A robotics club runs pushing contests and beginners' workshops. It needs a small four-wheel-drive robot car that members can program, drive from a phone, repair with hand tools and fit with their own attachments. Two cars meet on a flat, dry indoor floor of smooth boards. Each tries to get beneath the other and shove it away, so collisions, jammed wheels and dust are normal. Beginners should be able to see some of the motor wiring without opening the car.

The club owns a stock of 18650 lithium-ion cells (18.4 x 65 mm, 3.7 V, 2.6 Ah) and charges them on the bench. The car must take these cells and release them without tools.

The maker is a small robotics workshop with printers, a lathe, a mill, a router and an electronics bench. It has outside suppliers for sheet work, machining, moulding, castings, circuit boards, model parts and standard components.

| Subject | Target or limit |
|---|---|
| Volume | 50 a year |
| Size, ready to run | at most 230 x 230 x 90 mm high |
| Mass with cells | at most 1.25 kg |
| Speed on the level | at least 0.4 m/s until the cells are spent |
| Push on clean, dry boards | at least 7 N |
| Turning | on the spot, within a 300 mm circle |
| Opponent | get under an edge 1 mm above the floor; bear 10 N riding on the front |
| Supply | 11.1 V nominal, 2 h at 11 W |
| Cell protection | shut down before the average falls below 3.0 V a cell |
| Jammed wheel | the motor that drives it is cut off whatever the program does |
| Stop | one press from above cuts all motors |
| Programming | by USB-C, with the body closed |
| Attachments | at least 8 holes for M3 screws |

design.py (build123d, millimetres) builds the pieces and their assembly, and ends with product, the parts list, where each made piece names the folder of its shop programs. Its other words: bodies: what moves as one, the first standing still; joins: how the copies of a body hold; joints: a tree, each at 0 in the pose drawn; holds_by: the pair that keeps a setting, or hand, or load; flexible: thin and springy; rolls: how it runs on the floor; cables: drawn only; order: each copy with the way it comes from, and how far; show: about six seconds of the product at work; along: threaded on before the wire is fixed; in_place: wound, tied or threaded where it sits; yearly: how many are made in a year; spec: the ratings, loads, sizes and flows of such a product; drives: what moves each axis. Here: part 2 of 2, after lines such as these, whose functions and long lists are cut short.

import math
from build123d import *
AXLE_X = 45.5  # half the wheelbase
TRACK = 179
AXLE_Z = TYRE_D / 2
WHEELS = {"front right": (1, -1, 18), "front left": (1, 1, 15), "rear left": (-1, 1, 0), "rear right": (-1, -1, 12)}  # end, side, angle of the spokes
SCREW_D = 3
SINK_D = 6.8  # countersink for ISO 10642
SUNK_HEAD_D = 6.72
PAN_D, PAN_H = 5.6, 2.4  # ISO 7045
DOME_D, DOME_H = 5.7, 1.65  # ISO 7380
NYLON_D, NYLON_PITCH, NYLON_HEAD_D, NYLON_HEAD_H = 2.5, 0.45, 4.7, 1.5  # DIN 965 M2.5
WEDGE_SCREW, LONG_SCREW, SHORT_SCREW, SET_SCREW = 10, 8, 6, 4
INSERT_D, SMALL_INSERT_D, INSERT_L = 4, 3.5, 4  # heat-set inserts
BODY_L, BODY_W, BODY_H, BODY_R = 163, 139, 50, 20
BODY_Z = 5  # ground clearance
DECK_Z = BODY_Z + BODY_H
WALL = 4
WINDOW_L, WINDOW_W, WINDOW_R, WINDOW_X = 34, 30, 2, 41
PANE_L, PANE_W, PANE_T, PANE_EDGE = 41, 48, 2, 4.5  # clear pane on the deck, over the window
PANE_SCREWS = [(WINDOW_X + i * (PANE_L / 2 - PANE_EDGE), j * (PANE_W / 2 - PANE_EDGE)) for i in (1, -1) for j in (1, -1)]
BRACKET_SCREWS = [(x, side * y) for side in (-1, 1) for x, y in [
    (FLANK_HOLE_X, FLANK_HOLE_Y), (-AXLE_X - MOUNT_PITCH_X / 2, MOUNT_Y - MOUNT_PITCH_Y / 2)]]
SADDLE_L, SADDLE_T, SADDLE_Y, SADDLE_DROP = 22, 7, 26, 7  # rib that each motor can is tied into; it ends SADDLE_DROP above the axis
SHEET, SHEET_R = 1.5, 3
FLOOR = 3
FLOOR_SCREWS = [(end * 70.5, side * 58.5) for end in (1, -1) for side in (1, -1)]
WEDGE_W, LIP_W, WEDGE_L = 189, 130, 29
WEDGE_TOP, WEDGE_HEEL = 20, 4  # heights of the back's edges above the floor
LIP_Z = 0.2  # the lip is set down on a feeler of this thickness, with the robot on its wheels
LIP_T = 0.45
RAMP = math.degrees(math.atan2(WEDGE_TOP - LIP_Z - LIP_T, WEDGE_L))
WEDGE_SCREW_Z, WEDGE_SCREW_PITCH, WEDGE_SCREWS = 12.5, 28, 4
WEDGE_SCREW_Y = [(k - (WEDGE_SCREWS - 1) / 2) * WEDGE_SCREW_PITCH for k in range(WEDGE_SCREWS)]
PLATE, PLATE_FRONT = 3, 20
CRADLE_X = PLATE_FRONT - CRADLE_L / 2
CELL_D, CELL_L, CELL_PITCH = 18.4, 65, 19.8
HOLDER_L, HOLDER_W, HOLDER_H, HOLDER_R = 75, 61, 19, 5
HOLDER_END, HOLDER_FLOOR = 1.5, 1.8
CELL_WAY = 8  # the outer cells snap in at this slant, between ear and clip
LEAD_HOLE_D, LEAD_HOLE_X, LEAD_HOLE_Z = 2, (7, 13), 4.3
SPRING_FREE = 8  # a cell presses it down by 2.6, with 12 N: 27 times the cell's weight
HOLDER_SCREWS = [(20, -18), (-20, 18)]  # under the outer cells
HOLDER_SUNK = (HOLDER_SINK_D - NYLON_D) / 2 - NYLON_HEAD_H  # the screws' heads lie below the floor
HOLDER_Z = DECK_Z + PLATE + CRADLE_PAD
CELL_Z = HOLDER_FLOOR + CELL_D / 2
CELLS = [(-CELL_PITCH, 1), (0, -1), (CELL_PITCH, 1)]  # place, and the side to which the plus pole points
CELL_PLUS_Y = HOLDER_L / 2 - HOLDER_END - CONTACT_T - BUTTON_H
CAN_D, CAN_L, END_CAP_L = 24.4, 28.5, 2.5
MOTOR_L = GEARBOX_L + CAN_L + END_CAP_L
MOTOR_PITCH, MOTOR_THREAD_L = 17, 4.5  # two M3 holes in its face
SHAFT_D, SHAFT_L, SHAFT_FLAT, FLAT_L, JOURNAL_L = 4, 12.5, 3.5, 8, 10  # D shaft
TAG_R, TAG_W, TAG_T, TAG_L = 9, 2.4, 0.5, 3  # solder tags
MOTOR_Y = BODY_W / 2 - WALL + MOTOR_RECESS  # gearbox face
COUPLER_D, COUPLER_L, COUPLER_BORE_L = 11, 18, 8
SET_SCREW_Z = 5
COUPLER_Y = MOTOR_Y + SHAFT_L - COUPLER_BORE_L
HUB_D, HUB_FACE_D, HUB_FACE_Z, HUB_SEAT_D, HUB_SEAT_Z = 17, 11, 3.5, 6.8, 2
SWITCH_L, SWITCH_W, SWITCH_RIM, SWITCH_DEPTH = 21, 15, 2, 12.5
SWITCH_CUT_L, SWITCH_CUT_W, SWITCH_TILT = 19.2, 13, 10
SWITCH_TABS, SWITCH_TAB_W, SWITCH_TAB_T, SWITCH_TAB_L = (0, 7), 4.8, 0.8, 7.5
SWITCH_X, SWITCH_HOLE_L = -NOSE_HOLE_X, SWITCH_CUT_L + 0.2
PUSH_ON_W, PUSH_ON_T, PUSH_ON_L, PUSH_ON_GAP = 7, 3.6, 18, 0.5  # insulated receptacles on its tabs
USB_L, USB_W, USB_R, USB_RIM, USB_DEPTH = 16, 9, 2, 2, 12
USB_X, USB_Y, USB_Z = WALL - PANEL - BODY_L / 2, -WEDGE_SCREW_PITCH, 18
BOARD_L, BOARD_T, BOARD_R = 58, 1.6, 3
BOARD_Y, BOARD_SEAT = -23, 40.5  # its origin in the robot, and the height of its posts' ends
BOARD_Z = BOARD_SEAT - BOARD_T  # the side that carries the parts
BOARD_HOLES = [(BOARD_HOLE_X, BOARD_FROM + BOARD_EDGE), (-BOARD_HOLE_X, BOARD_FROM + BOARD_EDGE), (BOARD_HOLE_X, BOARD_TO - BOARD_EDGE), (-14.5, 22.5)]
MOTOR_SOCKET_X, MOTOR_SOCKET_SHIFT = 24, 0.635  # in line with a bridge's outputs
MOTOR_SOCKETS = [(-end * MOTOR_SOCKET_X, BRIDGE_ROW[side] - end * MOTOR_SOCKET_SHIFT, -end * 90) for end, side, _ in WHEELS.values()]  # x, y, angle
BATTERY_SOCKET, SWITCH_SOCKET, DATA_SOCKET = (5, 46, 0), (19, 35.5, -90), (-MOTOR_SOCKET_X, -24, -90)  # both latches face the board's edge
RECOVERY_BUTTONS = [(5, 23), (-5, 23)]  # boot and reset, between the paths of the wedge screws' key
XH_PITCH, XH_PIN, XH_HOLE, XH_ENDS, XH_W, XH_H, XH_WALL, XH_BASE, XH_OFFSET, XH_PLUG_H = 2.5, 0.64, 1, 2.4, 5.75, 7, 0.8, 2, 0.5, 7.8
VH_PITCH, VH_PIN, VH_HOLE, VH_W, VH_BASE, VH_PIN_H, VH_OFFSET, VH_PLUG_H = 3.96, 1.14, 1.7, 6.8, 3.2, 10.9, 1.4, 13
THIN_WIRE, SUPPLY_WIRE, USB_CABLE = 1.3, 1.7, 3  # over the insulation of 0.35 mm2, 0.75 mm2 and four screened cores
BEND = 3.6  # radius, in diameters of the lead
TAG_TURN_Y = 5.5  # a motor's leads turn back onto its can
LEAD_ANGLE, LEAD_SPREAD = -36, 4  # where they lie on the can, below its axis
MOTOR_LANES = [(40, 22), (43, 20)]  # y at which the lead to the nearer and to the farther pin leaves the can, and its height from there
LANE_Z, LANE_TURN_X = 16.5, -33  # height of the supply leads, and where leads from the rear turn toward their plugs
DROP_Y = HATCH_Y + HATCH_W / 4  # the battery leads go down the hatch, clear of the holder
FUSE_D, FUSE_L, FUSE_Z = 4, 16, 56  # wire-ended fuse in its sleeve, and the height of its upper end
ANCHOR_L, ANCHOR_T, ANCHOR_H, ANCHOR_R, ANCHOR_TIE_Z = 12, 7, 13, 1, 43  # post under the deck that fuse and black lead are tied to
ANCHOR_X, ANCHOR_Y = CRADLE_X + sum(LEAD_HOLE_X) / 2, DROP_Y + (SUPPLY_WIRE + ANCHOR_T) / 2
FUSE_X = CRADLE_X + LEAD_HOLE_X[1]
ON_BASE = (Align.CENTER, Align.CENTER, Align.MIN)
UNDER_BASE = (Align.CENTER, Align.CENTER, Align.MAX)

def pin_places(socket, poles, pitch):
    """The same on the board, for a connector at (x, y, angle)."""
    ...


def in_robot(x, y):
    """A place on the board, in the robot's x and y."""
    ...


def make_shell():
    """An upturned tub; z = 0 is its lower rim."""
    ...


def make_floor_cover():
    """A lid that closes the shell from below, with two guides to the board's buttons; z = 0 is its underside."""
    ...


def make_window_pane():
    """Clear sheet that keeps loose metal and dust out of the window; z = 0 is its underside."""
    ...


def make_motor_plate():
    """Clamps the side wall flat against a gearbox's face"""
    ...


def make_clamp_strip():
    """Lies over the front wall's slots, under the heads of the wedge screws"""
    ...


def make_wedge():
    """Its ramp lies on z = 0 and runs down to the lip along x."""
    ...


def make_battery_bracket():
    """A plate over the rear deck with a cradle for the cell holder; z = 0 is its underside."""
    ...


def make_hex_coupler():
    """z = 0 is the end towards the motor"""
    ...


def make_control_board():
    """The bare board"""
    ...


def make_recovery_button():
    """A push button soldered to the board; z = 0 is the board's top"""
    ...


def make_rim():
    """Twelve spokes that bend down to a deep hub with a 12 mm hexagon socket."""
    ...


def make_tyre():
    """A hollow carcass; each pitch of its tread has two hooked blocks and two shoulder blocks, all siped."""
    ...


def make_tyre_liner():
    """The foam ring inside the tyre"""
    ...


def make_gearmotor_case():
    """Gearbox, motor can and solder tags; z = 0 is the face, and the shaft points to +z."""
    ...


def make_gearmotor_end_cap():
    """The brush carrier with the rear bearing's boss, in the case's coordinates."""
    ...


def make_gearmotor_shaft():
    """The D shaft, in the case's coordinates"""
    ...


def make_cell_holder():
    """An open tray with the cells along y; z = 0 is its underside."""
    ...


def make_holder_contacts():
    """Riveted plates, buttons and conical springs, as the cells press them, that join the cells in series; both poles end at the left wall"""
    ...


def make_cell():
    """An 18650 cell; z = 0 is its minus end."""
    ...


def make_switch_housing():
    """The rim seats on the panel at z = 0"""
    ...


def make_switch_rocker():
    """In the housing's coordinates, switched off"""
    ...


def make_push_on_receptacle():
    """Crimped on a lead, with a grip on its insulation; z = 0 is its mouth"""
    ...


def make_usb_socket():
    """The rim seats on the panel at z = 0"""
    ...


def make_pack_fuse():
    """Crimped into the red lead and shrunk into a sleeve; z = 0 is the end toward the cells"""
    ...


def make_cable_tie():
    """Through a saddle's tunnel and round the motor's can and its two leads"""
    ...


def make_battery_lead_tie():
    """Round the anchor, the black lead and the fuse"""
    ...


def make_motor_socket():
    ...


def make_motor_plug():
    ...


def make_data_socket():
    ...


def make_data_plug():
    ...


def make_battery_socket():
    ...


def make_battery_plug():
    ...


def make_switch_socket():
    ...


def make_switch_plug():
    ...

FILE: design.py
def pan_screw(length):
    """ISO 7045 M3, with a cross recess."""
    with BuildPart() as screw:
        Cylinder(PAN_D / 2, PAN_H, align=ON_BASE)
        fillet(screw.edges().sort_by(Axis.Z)[-1], 1.3)
        Cylinder(SCREW_D / 2, length, align=UNDER_BASE)
        chamfer(screw.edges().sort_by(Axis.Z)[0], 0.35)
        for across in (Plane.XZ, Plane.YZ):
            with BuildSketch(across):
                Polygon((-1.5, PAN_H), (-0.5, 0.7), (0.5, 0.7), (1.5, PAN_H), align=None)
            extrude(amount=0.35, both=True, mode=Mode.SUBTRACT)
    return screw.part


def countersunk_screw(length):
    """ISO 10642 M3"""
    with BuildPart() as screw:
        Cone(SCREW_D / 2, SUNK_HEAD_D / 2, (SUNK_HEAD_D - SCREW_D) / 2, align=UNDER_BASE)
        Cylinder(SCREW_D / 2, length, align=UNDER_BASE)
        chamfer(screw.edges().sort_by(Axis.Z)[0], 0.3)
        with BuildSketch():
            RegularPolygon(1, 6, major_radius=False)
        extrude(amount=-1.3, mode=Mode.SUBTRACT)
    return screw.part


def make_long_pan_screw():
    return pan_screw(LONG_SCREW)


def make_short_pan_screw():
    return pan_screw(SHORT_SCREW)


def make_floor_screw():
    return countersunk_screw(LONG_SCREW)


def button_screw(length):
    """ISO 7380 M3"""
    with BuildPart() as screw:
        with BuildSketch(Plane.XZ):
            with BuildLine():
                Polyline((1.15, DOME_H), (0, DOME_H), (0, 0), (DOME_D / 2, 0), (DOME_D / 2, 0.25))
                RadiusArc((DOME_D / 2, 0.25), (1.15, DOME_H), -SCREW_D)
            make_face()
        revolve(axis=Axis.Z)
        Cylinder(SCREW_D / 2, length, align=UNDER_BASE)
        chamfer(screw.edges().sort_by(Axis.Z)[0], 0.35)
        with BuildSketch(Plane.XY.offset(DOME_H)):
            RegularPolygon(1, 6, major_radius=False)
        extrude(amount=-1.1, mode=Mode.SUBTRACT)
    return screw.part


def make_motor_screw():
    return button_screw(LONG_SCREW)


def make_wedge_screw():
    return button_screw(WEDGE_SCREW)


def make_holder_screw():
    """DIN 965 M2.5 in nylon, so that no metal lies under a cell's sleeve"""
    with BuildPart() as screw:
        Cone(NYLON_D / 2, NYLON_D / 2 + NYLON_HEAD_H, NYLON_HEAD_H, align=UNDER_BASE)
        Cylinder(NYLON_HEAD_D / 2, NYLON_HEAD_H, align=UNDER_BASE, mode=Mode.INTERSECT)
        Cylinder(NYLON_D / 2, SHORT_SCREW, align=UNDER_BASE)
        chamfer(screw.edges().sort_by(Axis.Z)[0], 0.3)
        for across in (Plane.XZ, Plane.YZ):
            with BuildSketch(across):
                Polygon((-1.3, 0), (-0.4, -1.3), (0.4, -1.3), (1.3, 0), align=None)
            extrude(amount=0.35, both=True, mode=Mode.SUBTRACT)
    return screw.part


def make_set_screw():
    """ISO 4026 M3 x 4"""
    with BuildPart() as screw:
        Cylinder(SCREW_D / 2, SET_SCREW, align=UNDER_BASE)
        chamfer(screw.edges().sort_by(Axis.Z)[0], 0.35)
        with BuildSketch():
            RegularPolygon(0.75, 6, major_radius=False)
        extrude(amount=-1.5, mode=Mode.SUBTRACT)
    return screw.part


def heat_set_insert(outside, thread):
    """Brass, knurled outside"""
    with BuildPart() as insert:
        Cylinder(outside / 2, INSERT_L, align=UNDER_BASE)
        Hole(thread / 2)
    return insert.part


def make_insert():
    return heat_set_insert(INSERT_D, SCREW_D)


def make_small_insert():
    return heat_set_insert(SMALL_INSERT_D, NYLON_D)


def on_axle(wheel, y, turning=True):
    """A place on a wheel's axis, y from the robot's middle, with z pointing outward."""
    end, side, angle = wheel
    return Location((end * AXLE_X, side * y, AXLE_Z), (-side * 90, 0, angle if turning else 0))


def on_board(socket):
    x, y, angle = socket
    return BOARD_PLACE * Location((x, y, BOARD_T), (0, 0, angle))


def copies(name, count=4):
    return [f"{name}-{k + 1}" for k in range(count)]


def tapped(start, end):
    return {"male": False, "d": SCREW_D, "pitch": 0.5, "from": start, "to": end}


def lead(d, colour, *corners):
    """A wire inside the chassis: straight runs from corner to corner, joined by bends."""
    points = [Vector(corner) for corner in corners]
    ways = [(b - a).normalized() for a, b in zip(points, points[1:])]
    through = [(points[0], ways[0])]
    for corner, before, after in zip(points[1:], ways, ways[1:]):
        back = BEND * d * math.tan(math.radians(before.get_angle(after) / 2))
        through += [(corner - before * back, before), (corner + after * back, after)]
    through.append((points[-1], ways[-1]))
    return {"d": d, "finish": f"{colour} pvc", "through": [["chassis", list(point), list(way)] for point, way in through]}


def into_plug(pin, plug_h, z):
    """The last two corners of a lead: at height z under its pin, and the end of the plug."""
    return (*in_robot(*pin), z), (*in_robot(*pin), BOARD_Z - plug_h)


def motor_leads():
    """Red from each motor's upper tag to pin 1 of its plug, black from the lower tag to pin 2; both pass under the tie on the can."""
    tag_y, r = MOTOR_Y - MOTOR_L - TAG_L, (CAN_D + THIN_WIRE) / 2
    for (end, side, _), socket in zip(WHEELS.values(), MOTOR_SOCKETS):
        for colour, up, pin in zip(("red", "black"), (1, -1), pin_places(socket, 2, XH_PITCH)):
            angle = math.radians(LEAD_ANGLE + up * LEAD_SPREAD)
            x, z, tag_z = AXLE_X - r * math.cos(angle), AXLE_Z + r * math.sin(angle), AXLE_Z + up * TAG_R
            leave_y, lane_z = MOTOR_LANES[side * (pin[1] - socket[1]) < 0]
            way = [(AXLE_X, tag_y, tag_z), (AXLE_X, TAG_TURN_Y, tag_z), (x, TAG_TURN_Y, z), (x, leave_y, z), (MOTOR_SOCKET_X, leave_y, lane_z)]
            yield lead(THIN_WIRE, colour, *[(end * u, side * v, w) for u, v, w in way], *into_plug(pin, XH_BASE + XH_PLUG_H, lane_z))


def battery_leads():
    """The holder's own two leads, down through the bracket's two holes and past the anchor to the battery plug; the red one is parted for the fuse."""
    black, red = ([(CRADLE_X + x, y, HOLDER_Z + LEAD_HOLE_Z) for y in (HOLDER_L / 2 - HOLDER_END, DROP_Y)] for x in LEAD_HOLE_X)
    plus, minus = pin_places(BATTERY_SOCKET, 2, VH_PITCH)
    yield lead(SUPPLY_WIRE, "red", *red, (FUSE_X, DROP_Y, FUSE_Z))
    yield lead(SUPPLY_WIRE, "red", (FUSE_X, DROP_Y, FUSE_Z - FUSE_L), (FUSE_X, DROP_Y, LANE_Z), *into_plug(plus, VH_BASE + VH_PLUG_H, LANE_Z))
    yield lead(SUPPLY_WIRE, "black", *black, (black[0][0], DROP_Y, LANE_Z), *into_plug(minus, VH_BASE + VH_PLUG_H, LANE_Z))


def switch_leads():
    """From the receptacles on the switch, between the rear motors, to the switch plug."""
    z = DECK_Z - SWITCH_DEPTH - PUSH_ON_GAP - PUSH_ON_L
    for y, pin in zip(SWITCH_TABS, pin_places(SWITCH_SOCKET, 3, VH_PITCH)[::-2]):
        yield lead(SUPPLY_WIRE, "red", (SWITCH_X, y, z), (SWITCH_X, y, LANE_Z), (LANE_TURN_X, y, LANE_Z), *into_plug(pin, VH_BASE + VH_PLUG_H, LANE_Z))


def usb_lead():
    """The USB socket's own cable, under the rear right motor to the data plug."""
    return lead(USB_CABLE, "black", (USB_X + USB_DEPTH, USB_Y, USB_Z), (-AXLE_X - CAN_D / 2, USB_Y, USB_Z), (LANE_TURN_X, USB_Y, LANE_Z),
                *into_plug(DATA_SOCKET[:2], XH_BASE + XH_PLUG_H, LANE_Z))


SWITCH_PLACE = Location((SWITCH_X, 0, DECK_Z), (0, 0, 90))
BOARD_PLACE = Location((0, BOARD_Y, BOARD_SEAT), (0, 180, 0))
HOLDER_PLACE = Location((CRADLE_X, 0, HOLDER_Z))
SUNK = (SINK_D - SUNK_HEAD_D) / 2  # a countersunk head lies this far under the face

if __name__ == "__main__":
    wheels = WHEELS.values()
    case, end_cap, shaft, coupler = make_gearmotor_case(), make_gearmotor_end_cap(), make_gearmotor_shaft(), make_hex_coupler()
    rim, tyre, liner, cell = make_rim(), make_tyre(), make_tyre_liner(), make_cell()
    long_pan, short_pan, motor_screw, floor_screw = make_long_pan_screw(), make_short_pan_screw(), make_motor_screw(), make_floor_screw()
    wedge_screw, holder_screw, set_screw, insert = make_wedge_screw(), make_holder_screw(), make_set_screw(), make_insert()
    motor_socket, motor_plug, receptacle, tie = make_motor_socket(), make_motor_plug(), make_push_on_receptacle(), make_cable_tie()
    motor_plate, small_insert, recovery_button = make_motor_plate(), make_small_insert(), make_recovery_button()
    assembly = Compound(children=[
        Location((0, 0, BODY_Z)) * make_shell(),  # Shell-1
        Location((0, 0, BODY_Z)) * make_floor_cover(),  # Floor cover-1
        Location((BODY_L / 2, 0, WEDGE_TOP), (0, RAMP, 0)) * make_wedge(),  # Wedge-1
        Location(Plane((BODY_L / 2 - WALL, 0, WEDGE_SCREW_Z), x_dir=(0, 1, 0), z_dir=(-1, 0, 0))) * make_clamp_strip(),  # Clamp strip-1
        Location((0, 0, DECK_Z)) * make_battery_bracket(),  # Battery bracket-1
        Location((WINDOW_X, 0, DECK_Z)) * make_window_pane(),  # Window pane-1
        HOLDER_PLACE * make_cell_holder(),  # Cell holder-1
        HOLDER_PLACE * make_holder_contacts(),  # Holder contacts-1
        *[HOLDER_PLACE * Location((x, plus * (CELL_PLUS_Y - CELL_L), CELL_Z), (-plus * 90, 0, 0)) * cell for x, plus in CELLS],  # Cell
        *[on_axle(w, MOTOR_Y, False) * case for w in wheels],  # Gearmotor case
        *[on_axle(w, MOTOR_Y, False) * end_cap for w in wheels],  # Gearmotor end cap
        *[on_axle(w, MOTOR_Y) * shaft for w in wheels],  # Gearmotor shaft
        *[on_axle(w, BODY_W / 2, False) * motor_plate for w in wheels],  # Motor plate
        *[on_axle(w, COUPLER_Y) * coupler for w in wheels],  # Hex coupler
        *[on_axle(w, COUPLER_Y + SET_SCREW_Z) * Location((SHAFT_FLAT - SHAFT_D / 2 + SET_SCREW, 0, 0), (0, 90, 0)) * set_screw for w in wheels],  # Set screw, thread lock
        *[on_axle(w, TRACK / 2) * rim for w in wheels],  # Rim
        *[on_axle(w, TRACK / 2) * tyre for w in wheels],  # Tyre
        *[on_axle(w, TRACK / 2) * liner for w in wheels],  # Tyre liner
        SWITCH_PLACE * make_switch_housing(),  # Switch housing-1
        SWITCH_PLACE * make_switch_rocker(),  # Switch rocker-1
        *[SWITCH_PLACE * Location((x, 0, -SWITCH_DEPTH - PUSH_ON_GAP)) * receptacle for x in SWITCH_TABS],  # Push-on receptacle
        *[Location(Plane((end * AXLE_X, side * SADDLE_Y, AXLE_Z), x_dir=(-end, 0, 0), z_dir=(0, end, 0))) * tie for end, side, _ in wheels],  # Cable tie
        Location((FUSE_X, DROP_Y, FUSE_Z)) * make_pack_fuse(),  # Pack fuse-1
        Location((ANCHOR_X, ANCHOR_Y, ANCHOR_TIE_Z)) * make_battery_lead_tie(),  # Battery lead tie-1
        Location(Plane((USB_X, USB_Y, USB_Z), x_dir=(0, 0, 1), z_dir=(-1, 0, 0))) * make_usb_socket(),  # USB socket-1
        BOARD_PLACE * make_control_board(),  # Control board-1
        *[on_board(s) * motor_socket for s in MOTOR_SOCKETS],  # Motor socket
        *[on_board(s) * motor_plug for s in MOTOR_SOCKETS],  # Motor plug
        on_board(BATTERY_SOCKET) * make_battery_socket(),  # Battery socket-1
        on_board(BATTERY_SOCKET) * make_battery_plug(),  # Battery plug-1
        on_board(SWITCH_SOCKET) * make_switch_socket(),  # Switch socket-1
        on_board(SWITCH_SOCKET) * make_switch_plug(),  # Switch plug-1
        on_board(DATA_SOCKET) * make_data_socket(),  # Data socket-1
        on_board(DATA_SOCKET) * make_data_plug(),  # Data plug-1
        *[on_board((x, y, 0)) * recovery_button for x, y in RECOVERY_BUTTONS],  # Recovery button
        *[on_axle(w, TRACK / 2 + HUB_SEAT_Z) * long_pan for w in wheels],  # Wheel screw, nylon patch
        *[Location((x, y, DECK_Z + PLATE)) * long_pan for x, y in BRACKET_SCREWS],  # Bracket screw, nylon patch
        *[Location((BODY_L / 2 - WALL - SHEET, y, WEDGE_SCREW_Z), (0, -90, 0)) * wedge_screw for y in WEDGE_SCREW_Y],  # Wedge screw, nylon patch
        *[on_board((x, y, 0)) * short_pan for x, y in BOARD_HOLES],  # Board screw, nylon patch
        *[Location((x, y, DECK_Z + PANE_T)) * short_pan for x, y in PANE_SCREWS],  # Pane screw, nylon patch
        *[on_axle(w, BODY_W / 2 + SHEET, False) * Location((x, 0, 0)) * motor_screw for w in wheels for x in (MOTOR_PITCH / 2, -MOTOR_PITCH / 2)],  # Motor screw, nylon patch
        *[HOLDER_PLACE * Location((x, y, HOLDER_FLOOR - HOLDER_SUNK)) * holder_screw for x, y in HOLDER_SCREWS],  # Holder screw
        *[Location((x, y, BODY_Z + SUNK), (180, 0, 0)) * floor_screw for x, y in FLOOR_SCREWS],  # Floor screw, nylon patch
        *[Location((x, y, DECK_Z)) * insert for x, y in BRACKET_SCREWS + PANE_SCREWS],  # Deck insert
        *[Location((x, y, BODY_Z + FLOOR), (180, 0, 0)) * insert for x, y in FLOOR_SCREWS],  # Pillar insert
        *[Location((BODY_L / 2, y, WEDGE_SCREW_Z), (0, -90, 0)) * insert for y in WEDGE_SCREW_Y],  # Wedge insert
        *[BOARD_PLACE * Location((x, y, 0)) * insert for x, y in BOARD_HOLES],  # Post insert
        *[HOLDER_PLACE * Location((x, y, 0)) * small_insert for x, y in HOLDER_SCREWS],  # Cradle insert
    ])

DOWN, UP = [0, 0, -1], [0, 0, 1]
WHITE = {"material": "PETG", "finish": "white plastic"}
GEARMOTOR = "gear motor 25 mm (25GA-370), 12 V, 34:1, 170 rpm, 0.36 N m and 0.9 A stalled, 4 mm D shaft"
WHEEL = "model car wheel 68 x 26 with tyre and foam liner, 12 mm hexagon"
HOLDER = f"battery holder 3 x 18650, 75 x 61 x 19, leads, 11.1 V, contact springs {SPRING_FREE} mm free"
SWITCH = "rectangular rocker switch 21 x 15, cut-out 19.2 x 13, 1-pole, 10 A"
NYLON = {"material": "pa66", "finish": "white plastic"}
STAINLESS = {"material": "stainless steel 304", "finish": "stainless steel"}
TIE = {"bought": "cable tie 2.5 x 160, nylon, 80 N", "material": "pa66", "finish": "black plastic", "grams": 0.3, "flexible": True}
LONG_PAN, SHORT_PAN = ({"bought": f"ISO7045 M3x{length}", "finish": "stainless steel"} for length in (LONG_SCREW, SHORT_SCREW))
INSERTS = [("Deck insert", 8, "Shell-1", SCREW_D), ("Pillar insert", 4, "Shell-1", SCREW_D), ("Wedge insert", 4, "Wedge-1", SCREW_D),
           ("Post insert", 4, "Shell-1", SCREW_D), ("Cradle insert", 2, "Battery bracket-1", NYLON_D)]
SOCKETS = [*copies("Motor socket"), "Battery socket-1", "Switch socket-1", "Data socket-1"]
PLUGS = [*copies("Motor plug"), "Battery plug-1", "Switch plug-1", "Data plug-1"]
CORNERS = [(k + 1, name, *wheel) for k, (name, wheel) in enumerate(WHEELS.items())]
SLANT = math.tan(math.radians(CELL_WAY))

product = {
    "name": "Brick Bot 4X v2, four-wheel-drive pushing robot car",
    "yearly": 50,
    "pieces": {
        "Shell": {"folder": "shell", **WHITE},
        "Floor cover": {"folder": "floor_cover", **WHITE},
        "Battery bracket": {"folder": "battery_bracket", **WHITE},
        "Wedge": {"folder": "wedge", "material": "PETG", "finish": "matt black plastic"},
        "Hex coupler": {"folder": "hex_coupler", "material": "brass C360", "finish": "brass",
                        "threads": [tapped([0, 0, COUPLER_L], [0, 0, COUPLER_BORE_L]), tapped([COUPLER_D / 2, 0, SET_SCREW_Z], [SHAFT_D / 2, 0, SET_SCREW_Z])]},
        "Motor plate": {"folder": "motor_plate", **STAINLESS},
        "Clamp strip": {"folder": "clamp_strip", **STAINLESS},
        "Control board": {"folder": "control_board", "material": "FR4", "finish": "black"},
        "Window pane": {"folder": "window_pane", "material": "PETG", "finish": "clear plastic"},
        "Recovery button": {"bought": "tactile push button 6 x 6 x 5, surface mount", "material": "pa66", "finish": "black plastic", "grams": 0.3},
        "Gearmotor case": {"bought": GEARMOTOR, "material": "steel", "finish": "zinc steel", "grams": 82,
                           "threads": [tapped([x, 0, 0], [x, 0, -MOTOR_THREAD_L]) for x in (MOTOR_PITCH / 2, -MOTOR_PITCH / 2)]},
        "Gearmotor end cap": {"bought": GEARMOTOR, "material": "pa66", "finish": "dark grey plastic", "grams": 3},
        "Gearmotor shaft": {"bought": GEARMOTOR, "material": "steel", "finish": "steel", "grams": 3},
        "Rim": {"bought": WHEEL, "material": "ABS", "finish": "#0f55d8 gloss metallic paint", "inside": "#071c52 gloss paint", "grams": 11},
        "Tyre": {"bought": WHEEL, "material": "rubber", "finish": "black rubber", "grams": 22},
        "Tyre liner": {"bought": WHEEL, "material": "foam", "finish": "dark grey foam", "grams": 1.5},
        "Cell holder": {"bought": HOLDER, "material": "PP", "finish": "black plastic", "grams": 18},
        "Holder contacts": {"bought": HOLDER, "material": "spring steel, nickel plated", "finish": "nickel", "grams": 3, "flexible": True},
        "Cell": {"bought": "lithium-ion cell 18650, 3.7 V, 2.6 Ah", "material": "steel", "finish": "#e8622c plastic", "grams": 45},
        "Switch housing": {"bought": SWITCH, "material": "pa66", "finish": "black plastic", "grams": 3},
        "Switch rocker": {"bought": SWITCH, "material": "pa66", "finish": "black plastic", "grams": 1},
        "Motor socket": {"bought": "connector socket JST B2B-XH-A, 2 poles, 3 A", "grams": 0.3, **NYLON},
        "Motor plug": {"bought": "connector plug JST XHP-2 with crimp contacts, 2 poles, 3 A", "grams": 0.3, **NYLON},
        "Battery socket": {"bought": "connector socket JST B2P-VH, 2 poles, 10 A", "grams": 0.7, **NYLON},
        "Battery plug": {"bought": "connector plug JST VHR-2N with crimp contacts, 2 poles, 10 A", "grams": 0.9, **NYLON},
        "Switch socket": {"bought": "connector socket JST B3P-VH, 3 poles, 10 A", "grams": 1, **NYLON},
        "Switch plug": {"bought": "connector plug JST VHR-3N with crimp contacts, 3 poles, 10 A", "grams": 1.2, **NYLON},
        "Data socket": {"bought": "connector socket JST B4B-XH-A, 4 poles, 3 A", "grams": 0.5, **NYLON},
        "Data plug": {"bought": "connector plug JST XHP-4 with crimp contacts, 4 poles, 3 A", "grams": 0.5, **NYLON},
        "USB socket": {"bought": "USB-C panel socket, snap-in, cut-out 14 x 5.4, USB 2.0 with 5.1k CC resistors and a 4-core lead, 5 V 2 A", "material": "pa66", "finish": "black plastic", "grams": 3},
        "Pack fuse": {"bought": "wire-ended fuse 5 A fast, 125 V, breaks 300 A, in a heat-shrink sleeve", "material": "pvc", "finish": "red plastic", "grams": 0.5},
        "Push-on receptacle": {"bought": "insulated push-on crimp terminal for a tab 4.8 x 0.8, 10 A", "material": "brass", "finish": "red plastic", "grams": 0.6},
        "Cable tie": TIE, "Battery lead tie": TIE,
        "Holder screw": {"bought": f"countersunk screw DIN 965 M{NYLON_D} x {SHORT_SCREW}, nylon", "material": "pa66", "finish": "black plastic", "grams": 0.1,
                         "threads": [{"male": True, "d": NYLON_D, "pitch": NYLON_PITCH, "from": [0, 0, -NYLON_HEAD_H], "to": [0, 0, -SHORT_SCREW]}]},
        # Steel screws that clamp plastics are bought with a locking patch, since liquid thread lock can crack the rims and prints; they take 0.3 N m.
        "Wheel screw, nylon patch": LONG_PAN, "Bracket screw, nylon patch": LONG_PAN, "Board screw, nylon patch": SHORT_PAN, "Pane screw, nylon patch": SHORT_PAN,
        "Wedge screw, nylon patch": {"bought": f"ISO7380 M3x{WEDGE_SCREW}"},
        "Motor screw, nylon patch": {"bought": f"ISO7380 M3x{LONG_SCREW}"},
        "Floor screw, nylon patch": {"bought": f"ISO10642 M3x{LONG_SCREW}"},
        "Set screw, thread lock": {"bought": f"ISO4026 M3x{SET_SCREW}"},
        **{name: {"bought": f"INSERT M{thread}x{INSERT_L}"} for name, _, _, thread in INSERTS},
    },
    "bodies": {
        "chassis": ["Shell-1"],
        **{f"{name} wheel": [f"{piece}-{k}" for piece in ("Gearmotor shaft", "Hex coupler", "Set screw, thread lock", "Rim", "Tyre", "Tyre liner", "Wheel screw, nylon patch")] for k, name, *_ in CORNERS},
        "rocker": ["Switch rocker-1"],
    },
    "joins": [
        *[[copy, host, "press"] for name, count, host, _ in INSERTS for copy in copies(name, count)],
        *[[part, "Control board-1", "solder"] for part in [*SOCKETS, *copies("Recovery button", 2)]],
        *[[plug, socket, "press"] for plug, socket in zip(PLUGS, SOCKETS)],  # unplugged by hand; held by spring contacts
        ["Battery plug-1", "Battery socket-1", "snap"], ["Switch plug-1", "Switch socket-1", "snap"],
        *[[cell, "Cell holder-1", "snap"] for cell in copies("Cell", 3)],
        ["Switch housing-1", "Shell-1", "snap"], ["USB socket-1", "Shell-1", "snap"],
        *[[receptacle, "Switch housing-1", "press"] for receptacle in copies("Push-on receptacle", 2)],  # spring grip on the tab
        *[[tie, case, "tie"] for tie, case in zip(copies("Cable tie"), copies("Gearmotor case"))],
        ["Battery lead tie-1", "Shell-1", "tie"], ["Battery lead tie-1", "Pack fuse-1", "tie"],
    ],
    "joints": [
        *[{"name": name, "type": "hinge", "on": "chassis", "moves": f"{name} wheel", "at": [end * AXLE_X, side * MOTOR_Y, AXLE_Z], "axis": [0, 1, 0]} for _, name, end, side, _ in CORNERS],
        {"name": "main switch", "type": "hinge", "on": "chassis", "moves": "rocker", "at": [SWITCH_X, 0, DECK_Z + SWITCH_RIM / 2], "axis": [-1, 0, 0],
         "range": [0, 2 * SWITCH_TILT], "holds_by": ["Switch rocker-1", "Switch housing-1"]},  # by the over-centre spring inside the switch
    ],
    # At 12 V: running torque is a quarter of the stall torque, and 170 rpm gives 0.6 m/s. The tyres slip at about 9 N of push, 0.08 N m a wheel.
    # An opponent of 10 N on the ramp presses the lip to the floor, which takes 8 N of it; the front tyres then slip at 0.11 N m and 0.3 A.
    "drives": [{"joint": name, "by": [f"Gearmotor case-{k}", f"Gearmotor shaft-{k}"], "rated": 0.09, "peak": 0.36, "speed": 1020} for k, name, *_ in CORNERS],
    "rolls": {"along": [1, 0, 0], "wheels": [[name, f"Tyre-{k}"] for k, name, *_ in CORNERS]},
    # Pack, 11.1 V (9.6 to 12.6), 2.6 Ah; 1 A in a push, 4.2 A for a moment as all wheels reverse: the holder's two leads to battery plug J1.
    # Guard: a 5 A fuse in the red lead, 18 mm from the holder; a transistor against reversed cells; and the converter's enable divider, which shuts
    # the logic, and so the bridges, at 9.6 V whatever the program does. Two full cells give 8.4 V, so the third is never reversed. Cells are charged outside.
    # Main switch, the stop button, pressed from above: 0.75 mm2 leads to plug J2; it cuts the motor rail and with it the logic.
    # Motor rail, 11.1 V: four DRV8871 bridges limited to 1 A, each to one motor by 0.35 mm2 leads and plugs J3 to J6. In series with each motor
    # is a resetting fuse that holds 0.3 A and trips by 0.6 A; a stalled motor draws 0.65 to 0.9 A.
    # Logic rail, 3.3 V, 0.35 A: AP63203 step-down converter to the ESP32-C3 radio module, which also reads the pack's voltage.
    # USB, 5 V, 0.3 A: the socket in the rear wall, by its cable to keyed plug J7. It loads the user's own program, and feeds the logic alone while
    # the main switch is off; a diode keeps it from the pack. While the switch is on, a transistor keeps USB off the enable divider, so that the
    # cut-off works with the cable in or out. The wheels stand still without a program.
    # Boot and reset buttons, for a program that locks USB out, are pressed with thin plastic rods through the floor cover's guides.
    # The bridges brake by shorting the windings; there are no encoders, brakes, fans or outward sensors.
    "cables": [*motor_leads(), *battery_leads(), *switch_leads(), usb_lead()],
    "order": [
        {"put": ["Shell-1"]},
        {"put": copies("Deck insert", 8), "from": UP, "travel": 10},
        {"put": [*copies("Pillar insert"), *copies("Post insert")], "from": DOWN, "travel": 45},
        {"group": "wedge", "steps": [{"put": ["Wedge-1"]}, {"put": copies("Wedge insert"), "from": [-1, 0, 0], "travel": 10}]},
        {"put": ["@wedge"], "from": [1, 0, 0], "travel": 20},
        {"put": ["Clamp strip-1"], "from": DOWN, "travel": 20},
        {"put": copies("Wedge screw, nylon patch"), "from": [-1, 0, 0], "travel": BODY_L + WEDGE_SCREW},  # tightened last of all, once the lip is set
        *[step for k, _, _, side, _ in CORNERS for step in (
            {"put": [f"Gearmotor case-{k}", f"Gearmotor end cap-{k}", f"Gearmotor shaft-{k}"], "path": [[0, -side * (SHAFT_L + 3), 0], [0, 0, -BODY_H]]},
            {"put": [f"Motor plate-{k}"], "from": [0, side, 0], "travel": 15},
            {"put": [f"Motor screw, nylon patch-{2 * k - 1}", f"Motor screw, nylon patch-{2 * k}"], "from": [0, side, 0], "travel": 15})],
        {"put": copies("Cable tie"), "in_place": "tied"},
        {"put": ["Switch housing-1", "Switch rocker-1"], "from": UP, "travel": 30},
        {"put": copies("Push-on receptacle", 2), "from": DOWN, "travel": 40},
        {"put": ["USB socket-1"], "from": [-1, 0, 0], "travel": 20},
        {"group": "board", "steps": [{"put": ["Control board-1"]}, {"put": [*SOCKETS, *copies("Recovery button", 2)], "from": DOWN, "travel": 10}]},
        {"put": ["@board"], "from": DOWN, "travel": 45},
        {"put": copies("Board screw, nylon patch"), "from": DOWN, "travel": 45},
        *[step for k, _, _, side, angle in CORNERS for step in (
            {"put": [f"Hex coupler-{k}"], "from": [0, side, 0], "travel": 15},
            {"put": [f"Set screw, thread lock-{k}"], "from": [math.cos(math.radians(angle)), 0, -side * math.sin(math.radians(angle))], "travel": 10})],
        {"group": "battery", "steps": [
            {"put": ["Battery bracket-1"]},
            {"put": copies("Cradle insert", 2), "from": UP, "travel": 20},
            {"put": ["Cell holder-1", "Holder contacts-1"], "from": UP, "travel": 20},
            {"put": copies("Holder screw", 2), "from": UP, "travel": 30}]},
        {"put": ["Pack fuse-1"], "from": UP, "travel": 30},  # on the red lead, which goes down the hatch ahead of the bracket
        {"put": ["@battery"], "from": UP, "travel": 20},
        {"put": copies("Bracket screw, nylon patch"), "from": UP, "travel": 35},
        {"put": ["Window pane-1"], "from": UP, "travel": 20},
        {"put": copies("Pane screw, nylon patch"), "from": UP, "travel": 20},
        {"put": ["Battery lead tie-1"], "in_place": "tied"},
        {"put": PLUGS, "from": DOWN, "travel": 35},
        {"put": ["Floor cover-1"], "from": DOWN, "travel": 15},
        {"put": copies("Floor screw, nylon patch"), "from": DOWN, "travel": 15},
        *[step for k, _, _, side, _ in CORNERS for step in (
            {"put": [f"Rim-{k}", f"Tyre-{k}", f"Tyre liner-{k}"], "from": [0, side, 0], "travel": 25},
            {"put": [f"Wheel screw, nylon patch-{k}"], "from": [0, side, 0], "travel": 25})],
        {"put": ["Cell-1"], "from": [SLANT, 0, 1], "travel": 30},
        {"put": ["Cell-3"], "from": [-SLANT, 0, 1], "travel": 30},
        {"put": ["Cell-2"], "from": UP, "travel": 25},
    ],
    "show": [
        {"move": {"main switch": 2 * SWITCH_TILT}, "seconds": 0.5},
        {"move": {"roll": 260}, "seconds": 2},
        {"move": {"roll": -120}, "seconds": 2},
        {"move": {"roll": 0}, "seconds": 1.5},
    ],
    "spec": {
        "grams": 1100,
        "size": [192, 208, 80],
        "volts": 11.1, "watts": 11, "run_hours": 2,
        "loads": [
            {"on": "Wedge-1", "newtons": 42, "way": [-1, 0, 0], "at": [BODY_L / 2 + WEDGE_L, 0, LIP_Z + LIP_T / 2]},  # the push of four stalled motors
            {"on": "Wedge-1", "newtons": 10, "way": DOWN, "at": [(BODY_L + WEDGE_L) / 2, 0, (WEDGE_TOP + LIP_Z + LIP_T) / 2]},  # an opponent on the ramp
        ],
    },
}
